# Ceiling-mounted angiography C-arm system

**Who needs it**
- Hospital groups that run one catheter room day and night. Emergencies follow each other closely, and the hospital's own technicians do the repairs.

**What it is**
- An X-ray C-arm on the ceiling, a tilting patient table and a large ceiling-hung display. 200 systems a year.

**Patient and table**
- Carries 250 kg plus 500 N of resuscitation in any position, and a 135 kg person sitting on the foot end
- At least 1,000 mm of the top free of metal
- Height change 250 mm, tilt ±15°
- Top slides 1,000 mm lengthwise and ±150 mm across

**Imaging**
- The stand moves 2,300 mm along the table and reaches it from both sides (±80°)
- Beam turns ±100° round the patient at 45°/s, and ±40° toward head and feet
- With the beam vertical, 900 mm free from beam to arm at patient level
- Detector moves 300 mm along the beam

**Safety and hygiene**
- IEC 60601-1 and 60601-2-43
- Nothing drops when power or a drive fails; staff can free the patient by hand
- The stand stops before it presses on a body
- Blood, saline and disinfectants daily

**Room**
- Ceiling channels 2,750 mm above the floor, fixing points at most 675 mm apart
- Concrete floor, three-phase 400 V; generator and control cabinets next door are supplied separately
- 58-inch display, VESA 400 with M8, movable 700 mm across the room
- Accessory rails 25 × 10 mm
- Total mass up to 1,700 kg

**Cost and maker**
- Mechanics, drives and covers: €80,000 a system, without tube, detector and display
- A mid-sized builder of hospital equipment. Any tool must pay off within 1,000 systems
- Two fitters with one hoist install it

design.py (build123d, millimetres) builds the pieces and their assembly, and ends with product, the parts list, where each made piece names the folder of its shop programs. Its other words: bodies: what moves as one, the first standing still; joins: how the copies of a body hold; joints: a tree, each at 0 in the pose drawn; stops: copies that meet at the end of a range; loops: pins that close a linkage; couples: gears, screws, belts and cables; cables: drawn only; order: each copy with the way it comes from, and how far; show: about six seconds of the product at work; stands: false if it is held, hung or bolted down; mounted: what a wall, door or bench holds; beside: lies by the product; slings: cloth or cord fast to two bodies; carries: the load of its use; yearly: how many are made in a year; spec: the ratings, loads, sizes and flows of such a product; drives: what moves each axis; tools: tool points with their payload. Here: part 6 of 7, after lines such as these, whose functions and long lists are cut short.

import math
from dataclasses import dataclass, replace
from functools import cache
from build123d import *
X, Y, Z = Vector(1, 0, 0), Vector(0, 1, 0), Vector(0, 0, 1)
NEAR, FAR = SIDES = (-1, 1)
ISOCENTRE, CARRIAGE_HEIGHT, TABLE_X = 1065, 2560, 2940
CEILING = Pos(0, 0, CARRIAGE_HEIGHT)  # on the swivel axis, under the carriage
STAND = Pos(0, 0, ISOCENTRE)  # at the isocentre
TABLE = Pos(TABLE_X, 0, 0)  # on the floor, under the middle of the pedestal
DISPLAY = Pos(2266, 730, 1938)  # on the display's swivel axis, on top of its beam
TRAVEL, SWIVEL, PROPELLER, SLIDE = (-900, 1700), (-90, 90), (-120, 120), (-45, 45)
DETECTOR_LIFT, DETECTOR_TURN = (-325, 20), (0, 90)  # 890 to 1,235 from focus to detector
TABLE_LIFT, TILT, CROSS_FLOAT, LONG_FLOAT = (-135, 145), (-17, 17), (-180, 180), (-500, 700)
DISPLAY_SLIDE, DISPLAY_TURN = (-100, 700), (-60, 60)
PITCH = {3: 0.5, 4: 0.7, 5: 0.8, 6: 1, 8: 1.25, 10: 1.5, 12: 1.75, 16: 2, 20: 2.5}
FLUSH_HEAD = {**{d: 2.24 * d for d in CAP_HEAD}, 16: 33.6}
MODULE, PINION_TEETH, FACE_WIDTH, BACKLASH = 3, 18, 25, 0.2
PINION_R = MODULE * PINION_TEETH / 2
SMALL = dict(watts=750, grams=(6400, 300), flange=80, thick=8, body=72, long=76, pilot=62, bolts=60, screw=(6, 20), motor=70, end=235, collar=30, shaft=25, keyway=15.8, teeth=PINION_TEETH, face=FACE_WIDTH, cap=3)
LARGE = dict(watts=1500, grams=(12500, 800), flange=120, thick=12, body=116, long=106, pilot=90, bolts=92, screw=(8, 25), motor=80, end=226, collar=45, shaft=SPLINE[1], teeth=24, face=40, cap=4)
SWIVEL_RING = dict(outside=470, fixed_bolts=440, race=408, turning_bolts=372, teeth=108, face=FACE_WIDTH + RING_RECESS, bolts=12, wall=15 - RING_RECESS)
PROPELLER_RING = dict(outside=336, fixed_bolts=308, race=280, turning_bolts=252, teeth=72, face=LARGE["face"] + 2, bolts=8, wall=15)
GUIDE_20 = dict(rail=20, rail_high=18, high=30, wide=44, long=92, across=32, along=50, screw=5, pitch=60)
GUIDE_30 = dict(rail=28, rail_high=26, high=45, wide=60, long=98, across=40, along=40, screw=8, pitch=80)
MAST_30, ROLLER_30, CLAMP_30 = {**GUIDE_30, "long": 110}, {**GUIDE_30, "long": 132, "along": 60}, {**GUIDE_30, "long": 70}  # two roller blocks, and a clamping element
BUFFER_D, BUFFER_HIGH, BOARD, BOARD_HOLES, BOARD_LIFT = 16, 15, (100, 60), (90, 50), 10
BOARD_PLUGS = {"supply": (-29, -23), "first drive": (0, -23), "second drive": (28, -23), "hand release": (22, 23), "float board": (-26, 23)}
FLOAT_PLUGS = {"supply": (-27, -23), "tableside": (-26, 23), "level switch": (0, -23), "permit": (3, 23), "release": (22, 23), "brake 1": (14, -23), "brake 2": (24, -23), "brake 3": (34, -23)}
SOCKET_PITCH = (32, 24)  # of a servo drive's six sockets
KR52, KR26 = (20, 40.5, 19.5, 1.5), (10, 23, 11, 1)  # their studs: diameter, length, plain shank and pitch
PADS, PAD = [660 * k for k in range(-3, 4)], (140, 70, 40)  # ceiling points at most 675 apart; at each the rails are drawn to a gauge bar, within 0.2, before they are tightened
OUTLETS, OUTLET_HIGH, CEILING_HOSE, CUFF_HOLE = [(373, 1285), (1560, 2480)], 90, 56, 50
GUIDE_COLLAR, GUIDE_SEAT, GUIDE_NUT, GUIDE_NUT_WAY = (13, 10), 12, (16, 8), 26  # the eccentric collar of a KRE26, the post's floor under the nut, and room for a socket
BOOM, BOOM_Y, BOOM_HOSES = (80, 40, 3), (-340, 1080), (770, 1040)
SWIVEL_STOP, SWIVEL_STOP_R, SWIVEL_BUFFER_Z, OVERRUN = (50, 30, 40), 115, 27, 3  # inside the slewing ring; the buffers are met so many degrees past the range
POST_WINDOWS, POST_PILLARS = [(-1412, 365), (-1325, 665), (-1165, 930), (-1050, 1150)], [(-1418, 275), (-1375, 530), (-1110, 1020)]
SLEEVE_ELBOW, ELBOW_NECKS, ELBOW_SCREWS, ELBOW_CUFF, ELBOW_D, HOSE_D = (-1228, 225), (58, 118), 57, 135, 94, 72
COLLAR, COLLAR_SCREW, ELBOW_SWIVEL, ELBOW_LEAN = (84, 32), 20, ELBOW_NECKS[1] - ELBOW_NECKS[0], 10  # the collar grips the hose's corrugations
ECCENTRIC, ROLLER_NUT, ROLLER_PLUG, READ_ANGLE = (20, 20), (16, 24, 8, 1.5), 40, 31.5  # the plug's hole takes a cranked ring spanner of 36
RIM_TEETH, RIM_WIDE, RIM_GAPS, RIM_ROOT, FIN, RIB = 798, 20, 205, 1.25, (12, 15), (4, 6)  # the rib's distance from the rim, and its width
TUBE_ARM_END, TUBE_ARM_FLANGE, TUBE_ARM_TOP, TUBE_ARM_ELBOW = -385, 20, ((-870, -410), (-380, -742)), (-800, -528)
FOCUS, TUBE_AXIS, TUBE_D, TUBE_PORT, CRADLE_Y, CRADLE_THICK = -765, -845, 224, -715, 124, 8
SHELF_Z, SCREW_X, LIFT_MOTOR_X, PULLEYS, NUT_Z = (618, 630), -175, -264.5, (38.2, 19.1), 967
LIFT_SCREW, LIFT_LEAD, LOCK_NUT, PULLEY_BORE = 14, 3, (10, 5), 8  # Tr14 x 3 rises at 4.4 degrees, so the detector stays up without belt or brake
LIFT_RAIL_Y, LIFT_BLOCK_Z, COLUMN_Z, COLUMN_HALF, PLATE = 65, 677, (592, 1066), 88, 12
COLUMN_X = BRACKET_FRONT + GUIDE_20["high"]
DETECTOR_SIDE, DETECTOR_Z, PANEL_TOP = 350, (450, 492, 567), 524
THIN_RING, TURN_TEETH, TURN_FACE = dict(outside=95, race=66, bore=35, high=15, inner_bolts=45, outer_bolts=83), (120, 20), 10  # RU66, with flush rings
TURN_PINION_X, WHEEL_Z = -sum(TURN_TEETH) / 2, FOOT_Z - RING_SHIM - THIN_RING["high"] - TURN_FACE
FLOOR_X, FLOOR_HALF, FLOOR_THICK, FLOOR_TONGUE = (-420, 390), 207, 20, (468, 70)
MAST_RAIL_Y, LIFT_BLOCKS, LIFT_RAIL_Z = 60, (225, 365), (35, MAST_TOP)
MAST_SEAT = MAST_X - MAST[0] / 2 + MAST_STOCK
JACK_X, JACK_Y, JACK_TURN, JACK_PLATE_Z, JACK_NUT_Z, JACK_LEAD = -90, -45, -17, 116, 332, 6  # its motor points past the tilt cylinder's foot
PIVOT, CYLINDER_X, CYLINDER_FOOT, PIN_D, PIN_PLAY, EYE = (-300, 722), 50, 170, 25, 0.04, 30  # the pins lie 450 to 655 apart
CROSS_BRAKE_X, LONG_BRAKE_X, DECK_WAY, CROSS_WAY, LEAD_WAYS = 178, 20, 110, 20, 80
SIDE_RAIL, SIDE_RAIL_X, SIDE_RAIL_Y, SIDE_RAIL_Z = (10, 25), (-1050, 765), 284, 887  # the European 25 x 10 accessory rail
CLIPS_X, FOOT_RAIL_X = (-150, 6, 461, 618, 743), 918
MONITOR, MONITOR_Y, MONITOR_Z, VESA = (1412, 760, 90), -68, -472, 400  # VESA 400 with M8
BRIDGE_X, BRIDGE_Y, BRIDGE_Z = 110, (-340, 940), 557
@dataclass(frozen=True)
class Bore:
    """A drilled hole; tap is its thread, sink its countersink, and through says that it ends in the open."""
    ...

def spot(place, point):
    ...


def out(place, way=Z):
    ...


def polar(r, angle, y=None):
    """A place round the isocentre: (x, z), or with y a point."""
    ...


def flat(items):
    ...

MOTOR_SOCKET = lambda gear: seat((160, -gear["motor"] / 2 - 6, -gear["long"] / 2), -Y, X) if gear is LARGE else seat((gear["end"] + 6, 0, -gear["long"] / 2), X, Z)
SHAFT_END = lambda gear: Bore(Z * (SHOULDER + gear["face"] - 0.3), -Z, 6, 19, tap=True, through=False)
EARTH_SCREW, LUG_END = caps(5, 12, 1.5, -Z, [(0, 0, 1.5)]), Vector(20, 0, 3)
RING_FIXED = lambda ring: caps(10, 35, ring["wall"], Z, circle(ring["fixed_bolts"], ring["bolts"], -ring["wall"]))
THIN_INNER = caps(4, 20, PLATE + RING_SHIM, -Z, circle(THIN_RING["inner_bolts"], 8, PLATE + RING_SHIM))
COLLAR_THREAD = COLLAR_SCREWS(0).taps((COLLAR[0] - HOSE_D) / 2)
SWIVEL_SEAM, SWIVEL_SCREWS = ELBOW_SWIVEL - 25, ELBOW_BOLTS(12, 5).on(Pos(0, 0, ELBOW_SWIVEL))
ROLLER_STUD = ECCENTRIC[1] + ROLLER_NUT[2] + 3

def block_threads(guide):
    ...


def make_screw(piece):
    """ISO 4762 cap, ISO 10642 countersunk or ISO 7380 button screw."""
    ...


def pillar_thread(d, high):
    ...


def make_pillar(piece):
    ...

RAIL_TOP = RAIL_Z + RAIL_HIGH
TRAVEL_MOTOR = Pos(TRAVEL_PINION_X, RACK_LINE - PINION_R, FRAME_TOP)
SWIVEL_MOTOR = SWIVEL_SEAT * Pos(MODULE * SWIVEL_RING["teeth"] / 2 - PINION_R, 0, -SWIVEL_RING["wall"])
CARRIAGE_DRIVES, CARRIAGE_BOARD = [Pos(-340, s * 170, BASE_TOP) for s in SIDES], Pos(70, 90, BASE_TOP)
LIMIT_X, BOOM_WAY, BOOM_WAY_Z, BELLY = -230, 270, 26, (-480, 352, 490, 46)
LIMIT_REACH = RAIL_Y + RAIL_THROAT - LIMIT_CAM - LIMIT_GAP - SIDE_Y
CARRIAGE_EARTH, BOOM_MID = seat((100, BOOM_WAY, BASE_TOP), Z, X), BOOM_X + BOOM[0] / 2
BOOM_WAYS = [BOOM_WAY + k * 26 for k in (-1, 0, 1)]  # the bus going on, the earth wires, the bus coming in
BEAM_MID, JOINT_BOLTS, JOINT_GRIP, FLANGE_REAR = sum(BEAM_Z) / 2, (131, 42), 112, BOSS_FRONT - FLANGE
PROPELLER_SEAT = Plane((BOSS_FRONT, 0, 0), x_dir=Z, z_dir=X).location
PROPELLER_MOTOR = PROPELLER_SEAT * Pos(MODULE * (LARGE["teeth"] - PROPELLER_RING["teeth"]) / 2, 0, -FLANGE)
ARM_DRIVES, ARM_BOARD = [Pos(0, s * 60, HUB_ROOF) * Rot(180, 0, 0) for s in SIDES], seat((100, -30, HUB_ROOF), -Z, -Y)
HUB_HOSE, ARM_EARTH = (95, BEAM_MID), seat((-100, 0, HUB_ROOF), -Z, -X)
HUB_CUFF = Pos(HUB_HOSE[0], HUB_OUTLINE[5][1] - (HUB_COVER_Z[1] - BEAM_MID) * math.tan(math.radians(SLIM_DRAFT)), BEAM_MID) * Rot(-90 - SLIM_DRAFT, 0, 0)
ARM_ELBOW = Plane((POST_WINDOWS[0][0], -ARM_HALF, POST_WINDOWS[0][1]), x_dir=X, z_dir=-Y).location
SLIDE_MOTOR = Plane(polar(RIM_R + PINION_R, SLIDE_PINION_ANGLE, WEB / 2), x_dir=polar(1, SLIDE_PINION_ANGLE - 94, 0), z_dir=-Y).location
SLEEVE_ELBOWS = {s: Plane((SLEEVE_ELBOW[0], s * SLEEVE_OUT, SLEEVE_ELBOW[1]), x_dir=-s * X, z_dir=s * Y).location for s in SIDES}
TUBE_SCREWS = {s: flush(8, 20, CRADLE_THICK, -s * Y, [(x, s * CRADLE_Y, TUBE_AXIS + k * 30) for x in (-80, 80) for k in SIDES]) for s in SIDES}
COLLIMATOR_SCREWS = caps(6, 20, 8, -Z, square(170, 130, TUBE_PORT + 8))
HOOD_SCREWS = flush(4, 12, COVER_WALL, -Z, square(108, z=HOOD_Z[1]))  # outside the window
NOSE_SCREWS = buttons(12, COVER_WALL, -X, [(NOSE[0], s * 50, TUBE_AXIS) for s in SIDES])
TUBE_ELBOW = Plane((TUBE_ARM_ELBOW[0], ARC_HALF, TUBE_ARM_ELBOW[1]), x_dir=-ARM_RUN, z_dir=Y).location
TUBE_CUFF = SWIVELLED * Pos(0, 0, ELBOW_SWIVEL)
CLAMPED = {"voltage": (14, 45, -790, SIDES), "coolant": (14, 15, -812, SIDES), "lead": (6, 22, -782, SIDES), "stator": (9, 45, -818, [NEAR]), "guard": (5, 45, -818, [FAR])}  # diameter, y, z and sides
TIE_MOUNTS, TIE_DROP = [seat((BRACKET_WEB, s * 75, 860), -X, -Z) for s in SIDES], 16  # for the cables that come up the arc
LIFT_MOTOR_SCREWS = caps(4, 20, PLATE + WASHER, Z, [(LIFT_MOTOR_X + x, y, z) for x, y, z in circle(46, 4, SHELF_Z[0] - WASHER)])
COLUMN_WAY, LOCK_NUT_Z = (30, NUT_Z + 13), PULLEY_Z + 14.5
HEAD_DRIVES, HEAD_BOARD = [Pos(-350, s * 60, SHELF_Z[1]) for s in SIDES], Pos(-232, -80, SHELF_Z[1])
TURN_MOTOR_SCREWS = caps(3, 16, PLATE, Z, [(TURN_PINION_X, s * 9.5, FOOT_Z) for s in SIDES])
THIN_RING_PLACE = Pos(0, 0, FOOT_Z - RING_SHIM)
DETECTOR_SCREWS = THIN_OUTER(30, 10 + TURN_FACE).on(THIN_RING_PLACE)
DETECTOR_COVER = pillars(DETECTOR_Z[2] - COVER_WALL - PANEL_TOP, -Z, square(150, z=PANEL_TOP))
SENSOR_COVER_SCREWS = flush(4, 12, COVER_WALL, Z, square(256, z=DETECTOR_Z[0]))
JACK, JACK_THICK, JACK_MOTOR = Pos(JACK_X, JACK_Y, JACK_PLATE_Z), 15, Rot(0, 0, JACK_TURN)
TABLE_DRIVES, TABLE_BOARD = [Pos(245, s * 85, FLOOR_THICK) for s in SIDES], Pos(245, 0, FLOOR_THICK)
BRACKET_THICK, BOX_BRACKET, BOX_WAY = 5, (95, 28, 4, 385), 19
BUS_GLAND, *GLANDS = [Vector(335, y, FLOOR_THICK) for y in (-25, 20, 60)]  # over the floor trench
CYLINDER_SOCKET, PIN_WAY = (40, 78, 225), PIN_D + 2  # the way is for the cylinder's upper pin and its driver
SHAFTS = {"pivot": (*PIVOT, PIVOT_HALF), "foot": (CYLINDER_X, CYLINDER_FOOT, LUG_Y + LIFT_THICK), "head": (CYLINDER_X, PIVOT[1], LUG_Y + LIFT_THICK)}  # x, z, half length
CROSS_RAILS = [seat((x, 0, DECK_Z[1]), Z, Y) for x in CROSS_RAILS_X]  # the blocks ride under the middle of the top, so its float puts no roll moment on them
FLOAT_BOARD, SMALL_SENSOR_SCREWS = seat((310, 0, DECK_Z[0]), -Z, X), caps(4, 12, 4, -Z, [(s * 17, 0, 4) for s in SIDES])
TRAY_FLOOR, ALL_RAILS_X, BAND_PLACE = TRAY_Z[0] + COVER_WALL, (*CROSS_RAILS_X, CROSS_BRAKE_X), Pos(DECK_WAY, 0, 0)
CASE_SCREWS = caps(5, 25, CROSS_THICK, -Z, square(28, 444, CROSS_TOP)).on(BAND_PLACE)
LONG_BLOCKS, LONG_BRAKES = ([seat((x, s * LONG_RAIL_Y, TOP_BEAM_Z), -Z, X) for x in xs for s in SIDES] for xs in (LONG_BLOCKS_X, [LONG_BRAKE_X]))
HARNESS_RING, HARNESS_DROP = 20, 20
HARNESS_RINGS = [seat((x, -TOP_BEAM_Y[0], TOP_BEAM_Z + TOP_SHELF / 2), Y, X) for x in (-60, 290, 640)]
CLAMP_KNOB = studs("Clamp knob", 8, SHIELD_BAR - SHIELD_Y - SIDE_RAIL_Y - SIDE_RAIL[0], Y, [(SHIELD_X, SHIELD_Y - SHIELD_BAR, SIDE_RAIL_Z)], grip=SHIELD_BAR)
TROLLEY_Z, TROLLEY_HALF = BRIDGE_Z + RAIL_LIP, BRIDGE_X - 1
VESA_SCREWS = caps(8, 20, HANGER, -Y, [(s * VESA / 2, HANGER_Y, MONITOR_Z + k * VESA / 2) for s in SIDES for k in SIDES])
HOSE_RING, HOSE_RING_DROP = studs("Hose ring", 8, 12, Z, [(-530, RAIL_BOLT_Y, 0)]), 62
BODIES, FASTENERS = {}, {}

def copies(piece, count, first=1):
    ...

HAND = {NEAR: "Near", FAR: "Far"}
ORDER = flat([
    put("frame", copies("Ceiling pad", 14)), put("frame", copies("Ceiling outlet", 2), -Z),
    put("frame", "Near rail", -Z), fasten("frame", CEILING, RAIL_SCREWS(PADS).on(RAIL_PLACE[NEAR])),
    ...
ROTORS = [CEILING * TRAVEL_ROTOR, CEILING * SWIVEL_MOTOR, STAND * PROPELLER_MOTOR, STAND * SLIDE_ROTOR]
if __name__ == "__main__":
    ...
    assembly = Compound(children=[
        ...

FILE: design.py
        *[p * make_screw("Cap screw M10x70") for p in FASTENERS["Cap screw M10x70"]],  # Cap screw M10x70
        *[p * make_screw("Cap screw M10x130") for p in FASTENERS["Cap screw M10x130"]],  # Cap screw M10x130
        *[p * make_screw("Cap screw M12x16") for p in FASTENERS["Cap screw M12x16"]],  # Cap screw M12x16
        *[p * make_screw("Cap screw M12x130") for p in FASTENERS["Cap screw M12x130"]],  # Cap screw M12x130
        *[p * make_screw("Flush screw M4x12") for p in FASTENERS["Flush screw M4x12"]],  # Flush screw M4x12
        *[p * make_screw("Flush screw M4x45") for p in FASTENERS["Flush screw M4x45"]],  # Flush screw M4x45
        *[p * make_screw("Flush screw M5x20") for p in FASTENERS["Flush screw M5x20"]],  # Flush screw M5x20
        *[p * make_screw("Flush screw M6x20") for p in FASTENERS["Flush screw M6x20"]],  # Flush screw M6x20
        *[p * make_screw("Flush screw M6x30") for p in FASTENERS["Flush screw M6x30"]],  # Flush screw M6x30
        *[p * make_screw("Flush screw M6x40") for p in FASTENERS["Flush screw M6x40"]],  # Flush screw M6x40
        *[p * make_screw("Flush screw M8x20") for p in FASTENERS["Flush screw M8x20"]],  # Flush screw M8x20
        *[p * make_screw("Flush screw M8x55") for p in FASTENERS["Flush screw M8x55"]],  # Flush screw M8x55
        *[p * make_screw("Flush screw M10x35") for p in FASTENERS["Flush screw M10x35"]],  # Flush screw M10x35
        *[p * make_screw("Flush screw M10x55") for p in FASTENERS["Flush screw M10x55"]],  # Flush screw M10x55
        *[p * make_screw("Flush screw M16x60") for p in FASTENERS["Flush screw M16x60"]],  # Flush screw M16x60
        *[p * make_pillar("Pillar M3x10") for p in FASTENERS["Pillar M3x10"]],  # Pillar M3x10
        *[p * make_pillar("Pillar M5x16") for p in FASTENERS["Pillar M5x16"]],  # Pillar M5x16
        *[p * make_pillar("Pillar M5x20") for p in FASTENERS["Pillar M5x20"]],  # Pillar M5x20
        *[p * make_pillar("Pillar M5x23") for p in FASTENERS["Pillar M5x23"]],  # Pillar M5x23
        *[p * make_pillar("Pillar M5x36") for p in FASTENERS["Pillar M5x36"]],  # Pillar M5x36
        *[p * make_pillar("Pillar M5x39") for p in FASTENERS["Pillar M5x39"]],  # Pillar M5x39
        *[p * make_pillar("Pillar M5x45") for p in FASTENERS["Pillar M5x45"]],  # Pillar M5x45
        *[p * make_pillar("Pillar M5x50") for p in FASTENERS["Pillar M5x50"]],  # Pillar M5x50
        *[p * make_pillar("Pillar M5x114") for p in FASTENERS["Pillar M5x114"]],  # Pillar M5x114
        *[p * make_pillar("Pillar M5x130") for p in FASTENERS["Pillar M5x130"]],  # Pillar M5x130
    ])


# ---------------------------------------------------------------- Product

WHITE, SHELL_WHITE, GREY, DARK = "#e8e8ea paint", "#e8e8ea plastic", "#c4c4c8 plastic", "#2a2a2e plastic"
MADE = {
    ("aluminium 6063-T6", "#b9b9bd paint"): ["Near rail", "Far rail", "Bridge rail"],
    ("aluminium 6063-T6", "aluminium"): ["Rail tie", "Bridge tie", "Near top beam", "Far top beam", "Rail clamp"],
    ("aluminium 6063-T6", WHITE): ["Hose boom", "Display column", "Connection box"],
    ("aluminium 6061-T6", "aluminium"): ["Ceiling pad", "Bridge pad", "Propeller hub", "Near cheek", "Far cheek", "Shelf", "Cover tie", "Nut block", "Column plate", "Foot plate", "Frame post", "Tray post",
                                         "End tie", "Long lug", "Swivel stop", "Deck panel", "Panel bar", "Shield bar", "Trolley", "Drag block"],
    ("aluminium 6061-T6", WHITE): ["Arc", "Detector bracket", "Bracket block"],
    ("aluminium 5052-H32", WHITE): ["Fascia", "Side cover", "Arm lid", "Box end", "Boom lid"],
    ("aluminium 5052-H32", "aluminium"): ["Socket panel"],
    ("aluminium A356", WHITE): ["L arm beam", "L arm post", "Sleeve body", "Tube arm"],
    ("structural steel S355", WHITE): ["Carriage base", "Cross beam", "Carriage side", "Guide post", "Motor plate", "Floor plate", "Mast", "Skirt block", "Near lift side", "Far lift side",
                                       "Nut plate", "Lift tie", "Foot bar", "Foot lug", "Deck", "Rib", "Rod lug", "Cross stop", "Stop post", "Cross plate", "Long post", "Display beam", "Hanger"],
    ("structural steel S355", "zinc steel"): ["Near cradle", "Far cradle", "Balance weight", "Jack plate", "Bellows ring", "Bellows clamp", "Column foot"],
    ("mild steel S235", WHITE): ["Handle frame", "Side grip"],
    ("mild steel S235", "zinc steel"): ["Limit cam", "Ring shim"],
    ("free-cutting steel 11SMnPb30", "zinc steel"): ["Pinion cap", "Propeller cap", "Shaft cap", "Jack post", "Roller spacer", "Ring pilot", "Catch sleeve"],
    ("wear steel 450 HB", "steel"): ["Running strip", "Bridge strip"],
    ("alloy steel 42CrMo4", "steel"): ["Arc track"],
    ("steel C45", "blackened steel"): ["Turn wheel", "Turn pinion"],
    ("steel C45", "steel"): ["Travel rack", "Toothed rim", "Pivot shaft", "Cylinder pin"],
    ("case-hardening steel 16MnCr5", "steel"): ["Drive pinion", "Propeller pinion"],
    ("stainless steel 304", "stainless steel"): ["Skirt", "Box bracket", "Side rail", "Foot rail", "Rail post"],
    ("phosphor bronze", "bronze"): ["Pivot bush"],
    ("ABS", SHELL_WHITE): ["Belly cover", "Near L arm cover", "Far L arm cover", "Hub cover", "Rear cover", "Near tube cover", "Far tube cover", "Near head cover", "Far head cover", "Column cover",
                           "Detector cover", "Sensor cover", "Pedestal shell", "Bellows frame", "Tilt cover", "Float tray", "Foot deck", "Flap batten", "Hood", "Nose", "Turntable cover",
                           "Outlet hood", "Crown", "Column collar", "Near end cover", "Far end cover", "Ceiling outlet", "Drip roof", "Rail tunnel"],
    ("TPE", SHELL_WHITE): ["Long elbow", "Short elbow"],
    ("acetal (POM)", SHELL_WHITE): ["Track wiper", "Rim wiper", "Chimney"],
    ("acetal (POM)", DARK): ["End wiper"],
    ("PA12", WHITE): ["Grip"],
    ("PC", GREY): ["Beam window"],
    ("rubber", "#d4d4d6 rubber"): ["Bellows"],
    ("foam", "#b4dce6 plastic"): ["Mattress"],
    ("FR4", "green plastic"): ["Brake board", "Float board"],
}


def tapped(*bores):
    return [{"male": False, "d": b.d, "pitch": b.fine or PITCH[b.d], "from": list(b.at), "to": list(b.at + b.along * b.depth)} for b in flat(bores)]


def stud(d, length, plain=0, fine=0):
    return [{"male": True, "d": d, "pitch": fine or PITCH[d], "from": [0, 0, -plain], "to": [0, 0, -length]}]


def bought(name, grams, finish="steel", threads=(), material="steel"):
    return {"bought": name, "grams": grams, "finish": finish, "material": material, **({"threads": list(threads)} if threads else {})}


def unit(name, parts):
    """The parts of one bought unit, as {piece: (grams, finish, threads)}."""
    return {piece: bought(name, *data) for piece, data in parts.items()}


def fastener(piece):
    kind, size = piece.split()[0], piece.split()[-1]
    d, high = map(int, size[1:].split("x"))
    if kind == "Pillar":
        return bought(f"hexagon pillar {size}, male and female", 0.06 * d * high + 1, "zinc steel", stud(d, 6 if d == 3 else 8) + tapped(pillar_thread(d, high)))
    return {"bought": f"{dict(Cap='ISO4762', Flush='ISO10642', Button='ISO7380')[kind]} {size}"}


LOCK_THREAD = [{"male": True, "d": LOCK_NUT[0], "pitch": 1, "from": [0, 0, LOCK_NUT_Z - 0.5], "to": [0, 0, LOCK_NUT_Z + LOCK_NUT[1]]}]
RAIL_BRAKE = "with rail brake 2,000 N, closed without current, 24 V 7 W"
BOUGHT = {
    **{piece: data for axis, gear, ratio in (("Travel", SMALL, 50), ("Swivel", SMALL, 50), ("Propeller", LARGE, 144), ("Slide", SMALL, 16), ("Jack", SMALL, 16)) for piece, data in unit(
        f"right-angle servo gearmotor 320 V {gear['watts']} W, gearbox {ratio}:1, output shaft on taper roller bearings, with thermal protector, 24 V spring brake and absolute encoder",
        {f"{axis} gearmotor": (gear["grams"][0], "black paint"), f"{axis} gearmotor shaft": (gear["grams"][1], "steel", tapped(SHAFT_END(gear)))}).items()},
    **unit("sealed four-point slewing ring 470 x 60, 108 inner teeth m3", {"Swivel ring": (16400, "steel", tapped(RING_FIXED(SWIVEL_RING).taps())), "Swivel toothed ring": (17400,)}),
    **unit("sealed crossed-roller slewing ring 336 x 60, 72 inner teeth m3", {"Propeller ring": (10400, "steel", tapped(RING_FIXED(PROPELLER_RING).taps())), "Propeller toothed ring": (8800,)}),
    **unit("sealed crossed-roller bearing RU66, 35 x 95 x 15", {"Thin outer ring": (380,), "Thin inner ring": (240, "steel", tapped(THIN_INNER.taps()))}),
    **unit("profile rail guide size 20", {"Lift rail": (960,), "Lift block": (390, "steel", tapped(block_threads(GUIDE_20)))}),
    **unit("roller rail guide size 30, 82 kN static a block", {"Mast rail": (2370,), "Mast block": (900, "steel", tapped(block_threads(MAST_30)))}),
    **unit("roller rail guide size 30 with long blocks, 105 kN static a block", {"Cross rail": (2200,), "Cross block": (1180, "steel", tapped(block_threads(ROLLER_30)))}),
    **unit(f"profile rail size 30 with magnetic scale, {RAIL_BRAKE}", {"Brake rail": (2200,), "Cross brake": (750, "zinc steel", tapped(block_threads(CLAMP_30)))}),
    **unit(f"profile rail guide size 30 with magnetic scale, {RAIL_BRAKE}", {"Long rail": (8630,), "Long block": (880, "steel", tapped(block_threads(GUIDE_30))), "Long brake": (750, "zinc steel", tapped(block_threads(CLAMP_30)))}),
    **unit("double roll-up way cover with guide lips, cross-rigid coated fabric band 46 x 0.8 with a spring-clip eye for 30 mm, 180 stroke each way",
           {"Band case": (320, "aluminium", tapped(CASE_SCREWS.on(BAND_PLACE.inverse()).taps()), "aluminium"), "Slot band": (14, "black fabric", (), "fabric")}),
    **unit("self-locking lead screw Tr14 x 3 with bronze flange nut and safety nut", {"Lift screw": (410, "steel", LOCK_THREAD), "Lift nut": (130, "bronze")}),
    **unit("rotary flange for a 72 mm hose, split, with plain bearing", {"Elbow swivel": (170, SHELL_WHITE), "Swivel flange": (110, SHELL_WHITE, tapped(SWIVEL_SCREWS.taps(8)))}),
    **unit("self-locking trapezoidal screw Tr32 x 6 with bronze flange nut, drilled to DIN 69051, and safety nut", {"Jack screw": (2500,), "Jack nut": (1000, "bronze")}),
    **unit("servo motor 48 V 100 W with 24 V spring brake and absolute encoder", {"Lift servo": (680, "black paint", tapped(LIFT_MOTOR_SCREWS.taps(8))), "Lift servo shaft": (25,)}),
    **unit("brushless servo motor 48 V 20 W with planetary gearbox 111:1 and multi-turn absolute encoder", {"Turn gearmotor": (330, "black paint", tapped(TURN_MOTOR_SCREWS.taps())), "Turn gearmotor shaft": (13,)}),
    **unit("electric cylinder 20 kN, 210 stroke, 447 between the eyes when closed, IP66, with 320 V 400 W servo motor, thermal protector, 24 V spring brake and multi-turn absolute encoder", {"Tilt cylinder": (11500, "aluminium"), "Tilt cylinder rod": (2900,)}),
    **unit("58-inch medical display 230 V 350 W with fuse", {"Monitor": (39000, DARK, tapped(VESA_SCREWS.taps())), "Monitor glass": (6000, "#08080a plastic")}),
    **unit("tableside control module 24 V with two-channel stop button, two-pole release button for the floats and rail clamp", {"Control module": (3600, GREY), "Control guard": (400, "stainless steel")}),
    **unit("touch screen module 24 V with arm, rail clamp and remote control", {"Screen arm": (3900, SHELL_WHITE), "Touch screen": (1100, "#101014 plastic"), "Remote control": (200, SHELL_WHITE)}),
    "Foot switch": bought("wireless foot switch, three pedals", 2700, SHELL_WHITE, material="aluminium"),
    "Patient box": bought("patient monitor input box 24 V with rail clamp", 1800, SHELL_WHITE, material="ABS"),
    "X-ray tube": bought("oil-cooled rotating-anode X-ray tube 125 kV 85 kW, with stator, thermal and pressure switch, and sockets for slim plugs", 46000, "grey paint", tapped([TUBE_SCREWS[s].taps() for s in SIDES], COLLIMATOR_SCREWS.taps(), NOSE_SCREWS.taps())),
    "Collimator": bought("motorised collimator 24 V with filters and dose chamber", 12000, "grey paint", tapped(HOOD_SCREWS.taps())),
    "Flat detector": bought("12-inch flat X-ray detector 24 V with grid", 9500, "aluminium", tapped(DETECTOR_SCREWS.taps(), DETECTOR_COVER[0].taps(), SENSOR_COVER_SCREWS.taps()), "aluminium"),
    "Tabletop": bought("radiolucent tabletop, carbon-fibre sandwich with foam core, 1.4 mm aluminium equivalent, for 250 kg and resuscitation", 13000, SHELL_WHITE, material="carbon fibre"),
    **{f"Shield {kind}": bought(f"X-ray protective {kind}, lead vinyl of 0.5 mm lead equivalent in a wipeable cover", grams, "#d4d4d6 rubber", material="rubber")
       for kind, grams in (("strip", 700), ("apron", 2900), ("flap", 1900))},
    "Detector guard": bought("two-channel capacitive proximity sensor 24 V, frame 306 square, range 100 mm", 90, DARK, material="PA6"),
    "Tube guard": bought("two-channel capacitive proximity sensor 24 V, frame 146 square, range 100 mm", 50, DARK, material="PA6"),
    "Arc guard": bought("two-channel safety bumper sensor 24 V, 192 x 66 x 30, 20 mm overtravel, self-adhesive", 150, "black rubber", material="foam"),
    "Toe guard": bought("two-channel safety edge sensor 24 V, 8 x 15, 8 mm overtravel, made up as a ring", 300, "#d4d4d6 rubber", material="rubber"),
    "Joint seal": bought("polyurethane joint sealant that stands disinfectants, laid on a backing cord", 45, "#d4d4d6 rubber", material="rubber"),
    "Remote receiver": bought("infrared receiver 5 V for the remote control, self-adhesive", 10, "#08080a plastic", material="ABS"),
    "Float sensor": bought("magnetic absolute position sensor 24 V for a size 30 rail", 30, DARK, material="PA6"),
    "Tilt sensor": bought("inclination sensor 24 V, 30 degrees each way", 30, DARK, material="PA6"),
    "Level switch": bought("two-channel tilt switch 24 V 2 A, closed within 3 degrees of level", 30, DARK, material="PA6"),
    "Release button": bought("two-pole push button M16 x 1, 24 V 2 A, momentary, with guard ring", 20, "stainless steel", stud(16, 28, fine=1)),
    "Servo drive": bought("servo amplifier 48 to 320 V DC, 15 A peak, with fuse, safe inputs and outputs, safe speed and torque limits, safe stop 1 and safe torque off", 450, "aluminium", material="aluminium"),
    "Angle sensor": bought("magnetic absolute angle sensor 24 V", 160, "aluminium", material="aluminium"),
    "Sensor magnet": {"bought": "MAGNET 20x5"},
    "Read head": bought("magnetic tape read head 24 V", 60, DARK, material="PA6"),
    "Position tape": bought("magnetic absolute position tape 10 x 1.5", 125, "black rubber", material="rubber"),
    "Limit switch": bought("inductive proximity switch M12 x 1, 24 V, range 4 mm", 45, "stainless steel", stud(12, LIMIT_REACH, fine=1)),
    "Drag plunger": bought("spring plunger M12 with acetal pin, 150 N", 18, "blackened steel", stud(12, 28)),
    "Screw support": bought("flange bearing unit FK10 with two angular-contact bearings", 230, "blackened steel"),
    "Thrust bearing": bought("flange unit with double-row angular thrust bearing, bore 40", 1900, "blackened steel"),
    "Screw pulley": bought("toothed pulley HTD 3M, 40 teeth, with clamp hub, bore 8", 45, "aluminium", material="aluminium"),
    "Motor pulley": bought("toothed pulley HTD 3M, 20 teeth, with clamp hub, bore 8", 12, "aluminium", material="aluminium"),
    "Lift belt": bought("toothed belt HTD 270-3M-9", 8, "black rubber", material="rubber"),
    "Track roller": bought("stud track roller KR52 with needle bearing", 460, threads=stud(*KR52)),
    "Guide roller": bought("stud track roller KR26 with needle bearing", 60, threads=stud(*KR26)),
    "Eccentric roller": bought("stud track roller KRE26 with needle bearing and eccentric collar 13, throw 0.5 mm each way", 65, threads=stud(*KR26)),
    "Guide nut": bought("hexagon nut ISO 8673 M10 x 1", 10, "zinc steel", tapped(Bore(Z * GUIDE_NUT[1], -Z, KR26[0], GUIDE_NUT[1], tap=True, fine=KR26[3]))),
    "Arc roller": bought("combination stud roller 47 with side roller and eccentric collar 20, throw 1 mm", 360, threads=stud(ROLLER_NUT[0], ROLLER_STUD, ECCENTRIC[1] - 0.5, ROLLER_NUT[3])),
    "Eccentric nut": bought("thin hexagon nut ISO 8675 M16 x 1.5", 20, "zinc steel", tapped(Bore(Z * ROLLER_NUT[2], -Z, ROLLER_NUT[0], ROLLER_NUT[2], tap=True, fine=ROLLER_NUT[3]))),
    "Roller plug": bought(f"flush rubber plug for a {ROLLER_PLUG} mm hole", 3, GREY, material="TPE"),
    "Lock nut": bought("bearing lock nut M10 x 1 for FK10", 6, "blackened steel", tapped(Bore(Z * LOCK_NUT[1], -Z, *LOCK_NUT, tap=True, fine=1))),
    "Hose collar": bought("split retaining collar for a 72 mm corrugated hose", 50, SHELL_WHITE, tapped(COLLAR_THREAD), "PA6"),
    "End buffer": bought("rubber buffer 25 x 20 with M8 stud", 25, "black rubber", stud(8, 12), "rubber"),
    "Buffer": bought("rubber buffer 16 x 15 with M5 stud", 8, "black rubber", stud(5, 8), "rubber"),
    "Clamp knob": bought("star knob 52 with M8 stud", 60, GREY, stud(8, CLAMP_KNOB.length), "PA6"),
    "Cable clip": bought("cable clip for the 25 x 10 accessory rail", 6, SHELL_WHITE, material="PA6"),
    "Hose ring": bought("hose holder 56 with M8 stud", 70, SHELL_WHITE, stud(8, 12), "PA6"),
    "Harness ring": bought("cable holder 20 with M5 stud", 8, DARK, stud(5, 8), "PA6"),
    "Hose cuff": bought("split snap-in hose cuff 56 for a 50 mm hole", 30, SHELL_WHITE, material="PA6"),
    "Cable clamp": bought("split cable entry frame with strain relief, eight ways", 120, DARK, material="PA6"),
    "Earth lug": bought("crimped ring terminal M5, 6 mm2, with toothed washer", 3, "tin", material="copper"),
    "Beam plug": bought("finned end plug for 120 x 60 tube", 35, SHELL_WHITE, material="LDPE"),
    "Socket": bought("round keyed panel socket M16 x 1", 15, DARK, stud(16, 18, fine=1), "PA6"),
    "Roller nut": bought("hexagon nut ISO 8673 M20 x 1.5", 64, "zinc steel", tapped(Bore(Z * 18, -Z, 20, 18, tap=True, fine=KR52[3]))),
    "Washer": bought("heavy washer DIN 7349, 4.3 x 12 x 1.6", 1.2, "zinc steel"),
    "Cable tie": bought("cable tie on a mount with M5 stud", 4, DARK, stud(5, 8), "PA6"),
    "Set screw": {"bought": "ISO4026 M3x5"},
    "Cable gland": {"bought": "GLAND M16"},
    "Bus gland": bought("cable gland M25 x 1.5 for cables of 11 to 17 mm", 18, GREY, stud(25, 8, fine=1.5), "PA6"),
    **{piece: bought(f"rubber grommet for a 20 mm hole in a {wall} mm wall", 2, "black rubber", material="rubber") for piece, wall in (("Grommet", 3), ("Bracket grommet", BRACKET_THICK))},
    "Elbow nut": {"bought": "ISO4032 M5"},
    "Joint dowel": {"bought": "ISO2338 10x30"},
    "Hub dowel": {"bought": "ISO2338 12x40"},
    **{piece: fastener(piece) for piece in FASTENERS if piece.split()[0] in ("Cap", "Flush", "Button", "Pillar")},
    "Flush screw M16x60": bought("countersunk socket screw ISO 10642 M16 x 60, class 10.9", 110, "blackened steel", stud(16, 60, (FLUSH_HEAD[16] - 16) / 2)),
}


def joined(how, host, *names):
    return [[name, host, how] for name in flat(names)]


JOINS = [
    *(j for beam in copies("Cross beam", 2) for j in joined("weld", beam, "Carriage base-1", copies("Carriage side", 2))),
    *joined("weld", "Cross beam-2", copies("Guide post", 2)), *joined("weld", "Cross beam-1", copies("Guide post", 2, 3)), *joined("weld", "Carriage side-2", "Motor plate-1"),
    *joined("weld", "Floor plate-1", "Mast-1", copies("Skirt block", 4)), *(j for s in SIDES for j in joined("weld", f"{HAND[s]} lift side-1", "Nut plate-1", copies("Foot bar", 2))),
    *(j for bar in copies("Foot bar", 2) for j in joined("weld", bar, copies("Foot lug", 2))), *joined("weld", "Deck-1", copies("Rib", 2), copies("Rod lug", 2), "Cross stop-1"),
    *joined("weld", "Cross plate-1", copies("Stop post", 2), "Long post-1"), *joined("weld", "Handle frame-1", copies("Side grip", 2), "Display beam-1"),
    *joined("glue", "Near rail-1", copies("Running strip", 2), "Limit cam-1"), *joined("glue", "Far rail-1", copies("Running strip", 2, 3), "Limit cam-2"),
    *joined("glue", "Bridge rail-1", copies("Bridge strip", 2)), *joined("glue", "Bridge rail-2", copies("Bridge strip", 2, 3)),
    *joined("glue", "Arc-1", copies("Arc track", 2), "Position tape-1"), *joined("glue", "L arm beam-1", "Sensor magnet-1"), *joined("glue", "Propeller hub-1", "Sensor magnet-2"),
    *joined("glue", "Hood-1", "Beam window-1", "Tube guard-1"), *joined("glue", "Tube arm-1", "Arc guard-1"), *joined("glue", "Sensor cover-1", "Detector guard-1"), *joined("glue", "Pedestal shell-1", "Bellows ring-1", "Toe guard-1"),
    *joined("glue", "Bellows-1", "Bellows frame-1"), *joined("glue", "Shield flap-1", "Flap batten-1"),
    *joined("glue", "Display column-1", "Column collar-1"), *joined("glue", "Display beam-1", "Remote receiver-1"),
    *joined("glue", "Float tray-1", copies("Rail tunnel", 6)), *joined("glue", "Joint seal-1", "Tabletop-1", "Foot deck-1"), *joined("press", "Deck-1", "Chimney-1"),
    *joined("clamp", "Chimney-1", "Slot band-1"),
    *joined("press", "L arm beam-1", copies("Joint dowel", 2)), *joined("press", "Rib-1", "Pivot bush-1"), *joined("press", "Rib-2", "Pivot bush-2"),
    *joined("press", "Arc-1", copies("Joint dowel", 4, 3)), *joined("press", "Propeller hub-1", copies("Hub dowel", 4)), *joined("press", "Foot plate-1", "Ring pilot-1"),
    *joined("press", "Far cheek-1", copies("Roller plug", 6)), *joined("press", "Near cheek-1", copies("Roller plug", 6, 7)),
    *joined("clamp", "Lift screw-1", "Screw pulley-1"), *joined("clamp", "Lift servo shaft-1", "Motor pulley-1"),
    *joined("snap", "Hose boom-1", copies("Grommet", 3), copies("Hose cuff", 2)), *joined("snap", "Hub cover-1", "Hose cuff-3"),
    *joined("snap", "Box bracket-1", "Bracket grommet-1"), *joined("snap", "Connection box-1", "Grommet-4"), *joined("press", "Display beam-1", copies("Beam plug", 2)),
    *joined("clamp", "Side rail-1", "Control module-1", "Screen arm-1", copies("Cable clip", 5)), *joined("clamp", "Side rail-2", "Patient box-1"), *joined("clamp", "Foot rail-1", copies("Cable clip", 3, 6)),
    *joined("rests", "Tabletop-1", "Mattress-1"),  # hook-and-loop strips keep it from sliding
]


def joint(name, kind, on, moves, place, axis=Z, limits=None, **more):
    return {"name": name, "type": kind, "on": on, "moves": moves, "at": list(place.position), "axis": [round(v, 6) for v in out(place, axis)], **({"range": list(limits)} if limits else {}), **more}


TILT_PIVOT, ROD_EYE, CYLINDER_EYE = (TABLE * Pos(x, 0, z) for x, z, _ in (SHAFTS["pivot"], SHAFTS["head"], SHAFTS["foot"]))

JOINTS = [
    joint("travel", "slide", "frame", "carriage", CEILING, X, TRAVEL), joint("travel rotor", "hinge", "carriage", "travel rotor", ROTORS[0]),
    joint("swivel", "hinge", "carriage", "L arm", CEILING, Z, SWIVEL), joint("swivel rotor", "hinge", "carriage", "swivel rotor", ROTORS[1], -Z),
    joint("propeller", "hinge", "L arm", "sleeve", STAND * PROPELLER_SEAT, Z, PROPELLER), joint("propeller rotor", "hinge", "L arm", "propeller rotor", ROTORS[2]),
    joint("arc slide", "hinge", "sleeve", "arc", STAND, Y, SLIDE), joint("slide rotor", "hinge", "sleeve", "slide rotor", ROTORS[3], -Z),
    joint("tube elbow", "hinge", "arc", "tube elbow", STAND * TUBE_ELBOW, slack=True),
    joint("detector lift", "slide", "arc", "column", STAND * Pos(COLUMN_X, 0, LIFT_BLOCK_Z), Z, DETECTOR_LIFT),
    joint("lift screw", "hinge", "arc", "lift screw", STAND * Pos(SCREW_X, 0, SHELF_Z[1])), joint("lift motor", "hinge", "arc", "lift motor", STAND * Pos(LIFT_MOTOR_X, 0, SHELF_Z[1])),
    joint("detector turn", "hinge", "column", "detector", STAND * THIN_RING_PLACE, Z, DETECTOR_TURN), joint("turn rotor", "hinge", "column", "turn rotor", STAND * Pos(TURN_PINION_X, 0, COLUMN_Z[0])),
    joint("table lift", "slide", "frame", "table lift", TABLE * Pos(MAST_SEAT, 0, LIFT_BLOCKS[0]), Z, TABLE_LIFT), joint("jack rotor", "hinge", "frame", "jack rotor", TABLE * JACK),
    joint("tilt", "hinge", "table lift", "tilt", TILT_PIVOT, Y, TILT), joint("cylinder", "hinge", "table lift", "cylinder", CYLINDER_EYE, Y, (-3, 3)),
    joint("rod", "slide", "cylinder", "rod", CYLINDER_EYE, Z, (-105, 105)),
    joint("cross float", "slide", "tilt", "cross", TABLE * CROSS_RAILS[0], X, CROSS_FLOAT, holds_by=["Cross brake-1", "Brake rail-1"]),
    joint("long float", "slide", "cross", "top", TABLE * LONG_BLOCKS[0], X, LONG_FLOAT, holds_by=["Long brake-2", "Long rail-2"]),
    joint("display slide", "slide", "frame", "trolley", DISPLAY * Pos(0, 0, TROLLEY_Z), Y, DISPLAY_SLIDE, holds_by=["Drag plunger-1", "Bridge rail-1"]),
    joint("display turn", "hinge", "trolley", "display", DISPLAY, Z, DISPLAY_TURN, holds_by=["Drag plunger-2", "Column foot-1"]),
]
STOPS = [
    *({"joint": "travel", "at": at, "between": pair} for at, pair in zip(TRAVEL, (["Guide post-3", "End buffer-1"], ["Guide post-1", "End buffer-6"]))),
    *({"joint": "swivel", "at": end + s * OVERRUN, "between": ["Swivel stop-3", pad]} for s, end, pad in zip(SIDES, SWIVEL, copies("End buffer", 2, 3))),
    *({"joint": "detector lift", "at": at, "between": ["Lift block-2", pad]} for at, pad in zip(DETECTOR_LIFT, ("Cap screw M10x16-4", "Cap screw M10x16-2"))),
    *({"joint": "table lift", "at": at, "between": pair} for at, pair in zip(TABLE_LIFT, (["Near lift side-1", "Buffer-1"], ["Nut plate-1", "Cap screw M12x16-2"]))),
    *({"joint": "cross float", "at": at, "between": pair} for at, pair in zip(CROSS_FLOAT, (["Stop post-2", "End buffer-12"], ["Stop post-1", "End buffer-11"]))),
    *({"joint": "long float", "at": at, "between": pair} for at, pair in zip(LONG_FLOAT, (["Long lug-2", "End buffer-14"], ["Long lug-1", "End buffer-13"]))),
    *({"joint": "display slide", "at": at, "between": ["Trolley-1", pad]} for at, pad in zip(DISPLAY_SLIDE, ("End buffer-7", "End buffer-9"))),
    *({"joint": "display turn", "at": at, "between": ["Drag block-2", "Column foot-1"]} for at in DISPLAY_TURN),
]
COUPLES = [
    {"follows": "travel rotor", "drive": "travel", "ratio": math.degrees(1 / PINION_R), "between": ["Drive pinion-1", "Travel rack-1"]},
    {"follows": "swivel rotor", "drive": "swivel", "ratio": SWIVEL_RING["teeth"] / PINION_TEETH, "between": ["Drive pinion-2", "Swivel toothed ring-1"]},
    {"follows": "propeller rotor", "drive": "propeller", "ratio": PROPELLER_RING["teeth"] / LARGE["teeth"], "between": ["Propeller pinion-1", "Propeller toothed ring-1"]},
    {"follows": "slide rotor", "drive": "arc slide", "ratio": -RIM_TEETH / PINION_TEETH, "between": ["Drive pinion-3", "Toothed rim-1"]},
    {"follows": "lift screw", "drive": "detector lift", "ratio": -360 / LIFT_LEAD, "between": ["Lift screw-1", "Lift nut-1"], "unit": True},
    {"follows": "lift motor", "drive": "lift screw", "between": ["Motor pulley-1", "Screw pulley-1"], "belt": "Lift belt-1"},
    {"follows": "turn rotor", "drive": "detector turn", "ratio": -TURN_TEETH[0] / TURN_TEETH[1], "between": ["Turn pinion-1", "Turn wheel-1"]},
    {"follows": "jack rotor", "drive": "table lift", "ratio": -360 / JACK_LEAD, "between": ["Jack screw-1", "Jack nut-1"], "unit": True},
]
DRIVES = [{"joint": name, "by": [f"{motor}-1", f"{motor} {part}-1"], "rated": rated, "peak": peak, "speed": speed, "brake": name != "detector turn"} for name, motor, part, rated, peak, speed in (
    ("travel", "Travel gearmotor", "shaft", 3900, 6000, 150), ("swivel", "Swivel gearmotor", "shaft", 620, 930, 12), ("propeller", "Propeller gearmotor", "shaft", 1340, 1600, 55),
    ("arc slide", "Slide gearmotor", "shaft", 1480, 3000, 25), ("detector lift", "Lift servo", "shaft", 450, 900, 100), ("detector turn", "Turn gearmotor", "shaft", 12, 20, 30),
    ("table lift", "Jack gearmotor", "shaft", 10000, 16000, 18), ("tilt", "Tilt cylinder", "rod", 6700, 8000, 2))]

# Supply, from the cabinets in the next room, which are left out; three-phase 400 V feeds them, and stand and table each have their own breakers there.
#   320 V DC, 16 A, on 2 x 4 mm2: swivel, travel, arc slide, propeller (servo drives 1 to 4; 750 W, the propeller 1.5 kW; 12 A together); table lift and tilt (drives 7 and 8; 750 and 400 W)
#   48 V DC, 10 A, on 2 x 1.5 mm2: detector lift (drive 5, 100 W, 8 A peak) and detector turn (drive 6, 20 W)
#   24 V DC, 8 A, on 2 x 1.5 mm2: drive logic, brake boards 1 to 4, float board, sensors, guards and tableside modules; collimator and detector have leads of their own
#   125 kV, 1 A in pulses, from the generator, the anode's stator with the tube's thermal and pressure switch, and oil from the cooler: the X-ray tube; 230 V, 2 A: the display
# A battery in the cabinet holds the 24 V for 30 minutes after a power failure, and the 48 and 320 V for long enough to raise the detector and to level the top.
# The high-voltage cables have slim plugs, 28 x 110, with split flanges, which pass the 46 mm of the cuffs and the 50 mm holes.
# A bus cable of 14 mm (these cores, and 4 x 0.5 mm2 for field bus and stop loop) runs from drive to drive: carriage, L-arm hub, and on in 11 mm, without the 320 V, to the
# detector head; a second one serves the table, and the two meet in the cabinet.
# Each drive reaches its motor, brake and encoder by one hybrid cable. Angle sensor 1 goes to drive 1 (swivel), the limit switches to drive 2 (travel), the read head to drive 3
# (arc slide), angle sensor 2 to drive 4 (propeller), the tube guard to drive 5, the guards of detector and arc to drive 6, toe guard and tilt sensor to drive 7, the float sensors to drive 8.
# Each pair of drives has a brake board beside it: 1 on the carriage, 2 in the L-arm's hub, 3 in the detector head, 4 in the pedestal. It takes 24 V and the stop loop from the bus at
# its first drive, and has a lead of 6 x 0.5 mm2 to each drive: enable, the relays' break contacts, release, sense, and both ends of the brake's coil.
# The tableside cable ends on the float board, which passes the joysticks' field bus and both channels of the stop button through board 4 into the bus. Either channel drops a relay on every
# brake board. The coils then run down into suppressor diodes in 15 ms, while the drives keep their enable for 0.25 s more, and stop and hold their axes until the brakes have closed.
# The drives read the relays' break contacts, and don't start again if one has stuck.
# The three rail brakes of the floats each have a lead of their own to the float board, and two switches in series: drive 7 closes the plus only while the tilt sensor reads level and the pan
# handle is pressed, and drive 8 the minus. Both test the other's switch on a sense line, and the tilt is barred if one has failed.
# To free the patient, with or without the stop button down: the release button on the control module opens the floats through both poles of the level switch, and the one on the L-arm
# opens the brakes of travel and swivel, so that the stand is pushed away with about 200 N. Both are of two poles, and pass by relays and drives. The axes that weight would move stay braked.
# An axis moves only while its joystick is held. A guard slows the stand 100 mm before a body and stops it at 20 mm; then only moves away are left. The positions of all axes and floats
# keep the stand off table and floor. The arc slide slows to 1 degree a second below -35 degrees, and while its guard is within 120 mm of the sleeve's mouth; the guard then stops it within 10 mm.
# Past 6 degrees foot down the table rises out of its lowest heights as it tilts, by 75 mm at 17 degrees, so that the bellows' folds stay off the skirt's edge.
# The detector lift is limited to 200 N toward the patient; over the last 60 mm upward it creeps at 10 mm a second with 50 N over its weight, and backs off when it meets more.
# Green-and-yellow wires of 6 mm2 earth the far rail, the carriage, the L-arm, the sleeve, the arc, the table's base, lift, deck and top, and the
# display's beam, each at a screw of its own, so that no bearing carries a fault current.


def on(body, frame, *points):
    return [(body, spot(frame, p)) for p in points]


def rounded(radius, *runs):
    """Way points with their directions, along straight lines with rounded corners."""
    points, way = [p for run in runs for p in run], []
    for k, (body, p) in enumerate(points):
        legs = [b[1] - a[1] for a, b in zip(points[max(k - 1, 0):k + 1], points[max(k - 1, 0) + 1:k + 2])]
        a, b = legs[0].normalized(), legs[-1].normalized()
        cut = min(radius * math.tan(math.radians(a.get_angle(b)) / 2), *(leg.length * 0.98 for leg in legs))
        way += [(body, p - a * cut, a), (body, p + b * cut, b)] if cut > 1 else [(body, p, b)]
    return way


def hanging(start, end, *runs):
    """A hose that hangs in a smooth loop; it leaves along start and arrives along end."""
    points = [p for run in runs for p in run]
    slopes = [((b[1] - a[1]).normalized() + (c[1] - b[1]).normalized()).normalized() for a, b, c in zip(points, points[1:], points[2:])]
    return [(body, p, way) for (body, p), way in zip(points, [start, *slopes, end])]


def cable(d, *ways, finish="black rubber"):
    """Ways are lists of way points; corners that have no direction yet are rounded to 3.2 diameters."""
    through = [p for way in ways for p in (way if len(way[0]) == 3 else rounded(3.2 * d, way))]
    return {"d": d, "finish": finish, "through": [[body, [round(v, 1) for v in p], [round(v, 3) for v in way]] for body, p, way in through]}


def elbow(body, place, neck, inward):
    points = on(body, STAND * place, (0, 6 - ELBOW_CUFF, neck), (0, 0, neck))
    return points if inward else points[::-1]


def plug(body, frame, drive, socket, rise=32, row=0):
    """The two points over a drive's socket. First row: -1 supply and bus, 0 motor, 1 sensors. Second row: -1 the brake board's supply, 0 brake and enable, 1 safe inputs and outputs."""
    return on(body, frame * drive, *((SOCKET_PITCH[0] * socket, SOCKET_PITCH[1] * row, 35 + z) for z in (0, rise)))


def motor_plug(body, place, lead=30, gear=SMALL):
    return on(body, place * MOTOR_SOCKET(gear), Z * lead, (0, 0, 0))


def earth_end(body, place, lead=40):
    return on(body, place, LUG_END + X * lead, LUG_END)


def earth_wire(*ways):
    return cable(5, *ways, finish="#9ab81e plastic")


def board_plug(body, place, name, rise=40, plugs=BOARD_PLUGS):
    return on(body, place, (*plugs[name], BOARD_LIFT + rise), (*plugs[name], BOARD_LIFT + 1.6))


def float_plug(name, rise):
    return board_plug("tilt", TABLE * FLOAT_BOARD, name, rise, FLOAT_PLUGS)


def board_leads(body, frame, drives, place, past=((), ())):
    """From both drives to their brake board; past holds the way points of each drive's leads."""
    leads = ((0, -1, "supply"), (0, 0, "first drive"), (1, 0, "second drive"))
    return [cable(6, plug(body, frame, drives[n], socket, 22 + 7 * k, row=1) + on(body, frame, *(Vector(p) + out(place) * 7 * k for p in past[n])) + board_plug(body, frame * place, name, 47 + 7 * k))
            for k, (n, socket, name) in enumerate(leads)]


WORLD, OUTLET_Z = Location(), CARRIAGE_HEIGHT + RAIL_TOP + PAD[2]
# At the end of the travel its ends lie 1,660 apart, and two bends of 200 radius take 230 more: the ceiling hose has 2,030 free, and hangs deeper
CEILING_LOOP = hanging(-Z, Z, on("frame", WORLD, (*OUTLETS[0], OUTLET_Z), (*OUTLETS[0], OUTLET_Z - 200), (425, 1290, 2100), (432, 1290, 1770)),
                       on("carriage", WORLD, (385, 1195, 1625), (340, 1105, 1780), (325, 1090, 2180), (BOOM_MID, BOOM_HOSES[1], CARRIAGE_HEIGHT - 40)))
SWIVEL_LOOP = hanging(-Z, -out(HUB_CUFF), on("carriage", WORLD, (BOOM_MID, BOOM_HOSES[0], CARRIAGE_HEIGHT - 40), (285, 690, 2380), (255, 655, 2100), (205, 585, 1995)),
                      on("L arm", WORLD, (155, 505, 2160), (112, 425, 2370), spot(STAND * HUB_CUFF, Z * 40)))
CUFF = lambda place, neck: spot(STAND * place, (0, -ELBOW_CUFF, neck))
PROPELLER_LOOP = hanging(-Z, Z, on("L arm", WORLD, CUFF(ARM_ELBOW, ELBOW_NECKS[1]), (-1424, -292, 760), (-1410, -282, 570), (-1360, -260, 500)),
                         on("sleeve", WORLD, (-1312, -238, 580), (-1285, -225, 770), CUFF(SLEEVE_ELBOWS[NEAR], ELBOW_NECKS[0])))
# With the arc at -45 degrees the sleeve's cuff lies 1,325 from that of the turned elbow: the slide hose has 1,460 free
SLIDE_LOOP = hanging(-Z, out(TUBE_CUFF, Y), on("sleeve", WORLD, CUFF(SLEEVE_ELBOWS[FAR], ELBOW_NECKS[1]), (-1222, 295, 760), (-1190, 300, 400)),
                     on("arc", WORLD, (-1085, 285, 205), (-920, 262, 170), (-790, 246, 270)), on("tube elbow", WORLD, CUFF(TUBE_CUFF, ELBOW_NECKS[0])))
DISPLAY_LOOP = hanging(Y, Z, on("display", DISPLAY, (50, MONITOR_Y, -150), (45, 105, -115), (45, 142, 60), (80, 175, 155), (115, 235, 70), (160, 330, -70), (205, 430, 100)),
                       on("frame", DISPLAY, (205, 600, 380), (182, 790, BRIDGE_Z - HOSE_RING_DROP), (182, 870, BRIDGE_Z - HOSE_RING_DROP), (110, 1070, 440), (-250, 1350, 350), (-620, 1670, 430)),
                       on("frame", WORLD, (*OUTLETS[1], OUTLET_Z - 150), (*OUTLETS[1], OUTLET_Z)))


def hose(d, loop, start=0, end=0):
    """The hose itself runs on into its fittings."""
    (a, p, u), (b, q, v) = loop[0], loop[-1]
    return cable(d, [*([(a, p - u * start, u)] if start else []), *loop, *([(b, q + v * end, v)] if end else [])], finish="#e4e4e6 rubber")


def through_boom(x):
    return on("carriage", CEILING, *((BOOM_MID + x, y, z) for y, z in ((BOOM_HOSES[1] + 12, -34), (BOOM_HOSES[1] + 12, 22), (BOOM_HOSES[0] - 12, 22), (BOOM_HOSES[0] - 12, -34))))


def hub_entry(z):
    return on("L arm", STAND, (HUB_HOSE[0], 280, HUB_HOSE[1] + z), (HUB_HOSE[0], 60, HUB_HOSE[1] + z))


def down_the_post(y, z=0):
    return on("L arm", STAND, (-280, y, BEAM_MID + z), (-1020, y, BEAM_MID + z), (-1058, y, 1110), (-1325, y, 660))


def to_the_sleeve(y):
    x, z = POST_WINDOWS[0]
    return on("L arm", STAND, (x, y, z + 90), (x, y, z)) + elbow("L arm", ARM_ELBOW, ELBOW_NECKS[1], False)


ACROSS_SLEEVE = elbow("sleeve", SLEEVE_ELBOWS[NEAR], ELBOW_NECKS[0], True) + elbow("sleeve", SLEEVE_ELBOWS[FAR], ELBOW_NECKS[1], False)
INTO_SLEEVE = lambda y: elbow("sleeve", SLEEVE_ELBOWS[NEAR], ELBOW_NECKS[0], True) + on("sleeve", STAND, (SLEEVE_ELBOW[0], y, SLEEVE_ELBOW[1]), (-1222, y, 340))
INTO_TUBE_ARM = lambda y: elbow("tube elbow", TUBE_CUFF, ELBOW_NECKS[0], True) + on("arc", STAND, (TUBE_ARM_ELBOW[0], y, TUBE_ARM_ELBOW[1]))
UP_THE_ARC = lambda y: on("arc", STAND, (-925, y, -440), *(polar(1076, a, y) for a in (-19, -9, 3, 15, 27, 39, 51, 63)), polar(1090, 75.5, y), polar(960, 75.5, y))
TIED = lambda s: on("arc", STAND, *(spot(TIE_MOUNTS[s > 0], (x, 0, TIE_DROP)) for x in (-38, 38)))


def to_the_arc(d, x, y, z, *last):
    """From the ceiling through all four loops into the tube arm."""
    return cable(d, CEILING_LOOP, through_boom(x), SWIVEL_LOOP, hub_entry(z) + down_the_post(y, z) + to_the_sleeve(y), PROPELLER_LOOP, ACROSS_SLEEVE, SLIDE_LOOP, [p for run in last for p in run])


def boom_to_carriage(y, hose_y, z=BOOM_WAY_Z):
    return on("carriage", CEILING, (BOOM_MID - 12, hose_y + 8, -34), (BOOM_MID - 12, hose_y + 8, 20), (BOOM_MID + 10, 600, 20), (BOOM_MID + 10, y, z), (200, y, z))


def onto_the_column(z, *points):
    y = COLUMN_WAY[0]
    return on("arc", STAND, (-350, 95, 780), (-330, 95, 900)) + on("column", STAND, (-240, y, COLUMN_WAY[1] + z), (-66, y, COLUMN_WAY[1] + z), *points)


def through_the_clamp(kind, s):
    _, y, z, _ = CLAMPED[kind]
    return INTO_TUBE_ARM(s * y) + on("arc", STAND, (TUBE_ARM_END - 42, s * y, z), (TUBE_ARM_END + 48, s * y, z))


def down_the_pedestal(y):
    """A slack loop inside the bellows. It pays out the 330 by which the float board rises when the table is at its highest and head down."""
    return on("tilt", TABLE, (170, y, 580)) + on("table lift", TABLE, (355, y, 440), (140, y, 335))


def under_the_roof(y, z, x=350):
    """Down past the drip roof, and in under its rim."""
    return on("frame", TABLE, (x, y, 210), (x, y, z))


def across_the_float(x, y, z=866, end=690):
    """Down through the cross plate, in a loop that lies in the tray to the chimney, and down through the deck."""
    return on("cross", TABLE, (CROSS_WAY + x, y, z), (CROSS_WAY + x, y, 794), (CROSS_WAY + x, 125 + y, 794)) + on("tilt", TABLE, (DECK_WAY + x, 125 + y, 794), (DECK_WAY + x, y, 794), (DECK_WAY + x, y, end))


def over_the_cross_plate(s, start):
    """From the cross brake or the sensor beside it, up through the cross plate."""
    return on("cross", TABLE, *((CROSS_BRAKE_X, s * y, z) for y, z in ((start, 800), (LEAD_WAYS, 800), (LEAD_WAYS, 840))))


def along_the_float(y):
    """From the last harness ring, in a loop that rolls as the top slides."""
    return on("top", TABLE, spot(HARNESS_RINGS[0], (40, 0, HARNESS_DROP + y)), spot(HARNESS_RINGS[0], (-360, 0, HARNESS_DROP + y))) + on("cross", TABLE, (-420, y, 866))


def under_the_top(y):
    return on("top", TABLE, (FOOT_CLIP_X, 120 + y, 822), (FOOT_CLIP_X, 60 + y, 858), (800, y, 858), spot(HARNESS_RINGS[-1], (90, 0, HARNESS_DROP + y))) + along_the_float(y) + across_the_float(0, y)


CLIP_Y, CLIP_Z, WHITE_CABLE = -SIDE_RAIL_Y - SIDE_RAIL[0] - 10, SIDE_RAIL_Z - 19, "#e4e4e6 rubber"
CLIPPED = lambda xs: on("top", TABLE, *(p for x in xs for p in ((x - 55, CLIP_Y - 4, CLIP_Z - 10), (x - 20, CLIP_Y, CLIP_Z), (x + 20, CLIP_Y, CLIP_Z))))
FOOT_CLIP_X = FOOT_RAIL_X + SIDE_RAIL[0] + 10
BUS, HEAD_BUS = 14, 11
TO_THE_SENSOR_SOCKET = lambda y: down_the_pedestal(y) + under_the_roof(y + 30, 110) + plug("frame", TABLE, TABLE_DRIVES[1], 1, 55)[::-1]
CABLES = [
    hose(CEILING_HOSE, CEILING_LOOP, end=37), hose(CEILING_HOSE, SWIVEL_LOOP, 37, 37), *(hose(HOSE_D, loop, COLLAR[1], COLLAR[1]) for loop in (PROPELLER_LOOP, SLIDE_LOOP)), hose(48, DISPLAY_LOOP),
    # high voltage, coolant, stator, collimator and detector
    *(to_the_arc(14, s * 8, s * 45, s * 8, through_the_clamp("voltage", s), on("arc", STAND, (-270, s * 45, TUBE_AXIS + 35), (-190, s * 45, TUBE_AXIS + 35))) for s in SIDES),
    *(to_the_arc(14, s * 10, s * 20, -s * 10, through_the_clamp("coolant", s), on("arc", STAND, (-215, s * 40, TUBE_AXIS - 35), (-160, s * 40, TUBE_AXIS - 35))) for s in SIDES),
    to_the_arc(9, 0, -32, 0, through_the_clamp("stator", NEAR), on("arc", STAND, (-290, -72, -850), (-190, -85, -930), (190, -85, -930), (190, -51, TUBE_AXIS - 55))),
    to_the_arc(6, 0, 0, 0, through_the_clamp("lead", NEAR), on("arc", STAND, (-250, 0, -780), (-150, 0, -780), (-145, 0, -660), (-72, 0, -660))),
    to_the_arc(6, 0, 8, 0, INTO_TUBE_ARM(22), UP_THE_ARC(22), TIED(FAR), on("arc", STAND, (-300, 75, 750)), onto_the_column(5, (-66, 22, 900), (-66, 22, 606), (0, 0, 606)), on("detector", STAND, (0, 0, PANEL_TOP + 5))),
    # bus
    cable(BUS, CEILING_LOOP, boom_to_carriage(BOOM_WAYS[2], BOOM_HOSES[1]) + on("carriage", CEILING, (-200, 296, 60)) + plug("carriage", CEILING, CARRIAGE_DRIVES[1], -1, 50)[::-1]),
    cable(BUS, plug("carriage", CEILING, CARRIAGE_DRIVES[1], -1, 62) + plug("carriage", CEILING, CARRIAGE_DRIVES[0], -1, 62)[::-1]),
    cable(BUS, plug("carriage", CEILING, CARRIAGE_DRIVES[0], -1, 50) + on("carriage", CEILING, (0, -100, 90), (150, 40, 60), (130, BOOM_WAYS[0], 40)) + boom_to_carriage(BOOM_WAYS[0], BOOM_HOSES[0])[::-1], SWIVEL_LOOP,
          hub_entry(0)[:1] + on("L arm", STAND, (HUB_HOSE[0], 110, HUB_HOSE[1])) + plug("L arm", STAND, ARM_DRIVES[1], -1, 50)[::-1]),
    cable(BUS, plug("L arm", STAND, ARM_DRIVES[1], -1, 62) + plug("L arm", STAND, ARM_DRIVES[0], -1, 62)[::-1]),
    cable(HEAD_BUS, plug("L arm", STAND, ARM_DRIVES[0], -1, 38) + down_the_post(-65) + to_the_sleeve(-65), PROPELLER_LOOP, ACROSS_SLEEVE, SLIDE_LOOP,
          INTO_TUBE_ARM(-22) + UP_THE_ARC(-22) + TIED(NEAR) + plug("arc", STAND, HEAD_DRIVES[0], -1, 90)[::-1]),
    cable(HEAD_BUS, plug("arc", STAND, HEAD_DRIVES[0], -1, 42) + plug("arc", STAND, HEAD_DRIVES[1], -1, 42)[::-1]),
    cable(BUS, on("frame", TABLE, BUS_GLAND - Z * FLOOR_THICK, BUS_GLAND + Z * 95) + plug("frame", TABLE, TABLE_DRIVES[0], -1, 60)[::-1]),
    cable(BUS, plug("frame", TABLE, TABLE_DRIVES[0], -1, 78) + plug("frame", TABLE, TABLE_DRIVES[1], -1, 78)[::-1]),
    # motors with their brakes and encoders
    cable(8, plug("carriage", CEILING, CARRIAGE_DRIVES[1], 0) + on("carriage", CEILING, (190, 380, 87)) + motor_plug("carriage", CEILING * TRAVEL_MOTOR, 55)),
    cable(8, plug("carriage", CEILING, CARRIAGE_DRIVES[0], 0) + on("carriage", CEILING, (-412, -80, 70)) + motor_plug("carriage", CEILING * SWIVEL_MOTOR, 36)),
    cable(8, plug("L arm", STAND, ARM_DRIVES[1], 0) + down_the_post(65) + on("L arm", STAND, (-1440, 110, 360)) + motor_plug("L arm", STAND * PROPELLER_MOTOR, 82, LARGE)),
    cable(8, plug("L arm", STAND, ARM_DRIVES[0], 0, 45) + down_the_post(-80) + to_the_sleeve(-80), PROPELLER_LOOP, INTO_SLEEVE(45) + on("sleeve", STAND, (-1168, 45, 385)) + motor_plug("sleeve", STAND * SLIDE_MOTOR, 35)),
    cable(6, plug("arc", STAND, HEAD_DRIVES[0], 0, 135) + on("arc", STAND, (LIFT_MOTOR_X, 0, 800), (LIFT_MOTOR_X, 0, SHELF_Z[1] + 135))),
    cable(5, plug("arc", STAND, HEAD_DRIVES[1], 0, 50) + onto_the_column(-4.5, (-66, 0, 900), (TURN_PINION_X, 0, 760), (TURN_PINION_X, 0, COLUMN_Z[0] + 115))),
    cable(8, plug("frame", TABLE, TABLE_DRIVES[0], 0) + motor_plug("frame", TABLE * JACK * JACK_MOTOR, 50)),
    cable(8, plug("frame", TABLE, TABLE_DRIVES[1], 0, 42) + under_the_roof(85, 97)[::-1] + on("table lift", TABLE, (200, 85, 320), (290, 85, 390))
          + on("cylinder", TABLE * Pos(CYLINDER_X, 0, CYLINDER_FOOT), Vector(CYLINDER_SOCKET) + X * 120, CYLINDER_SOCKET)),
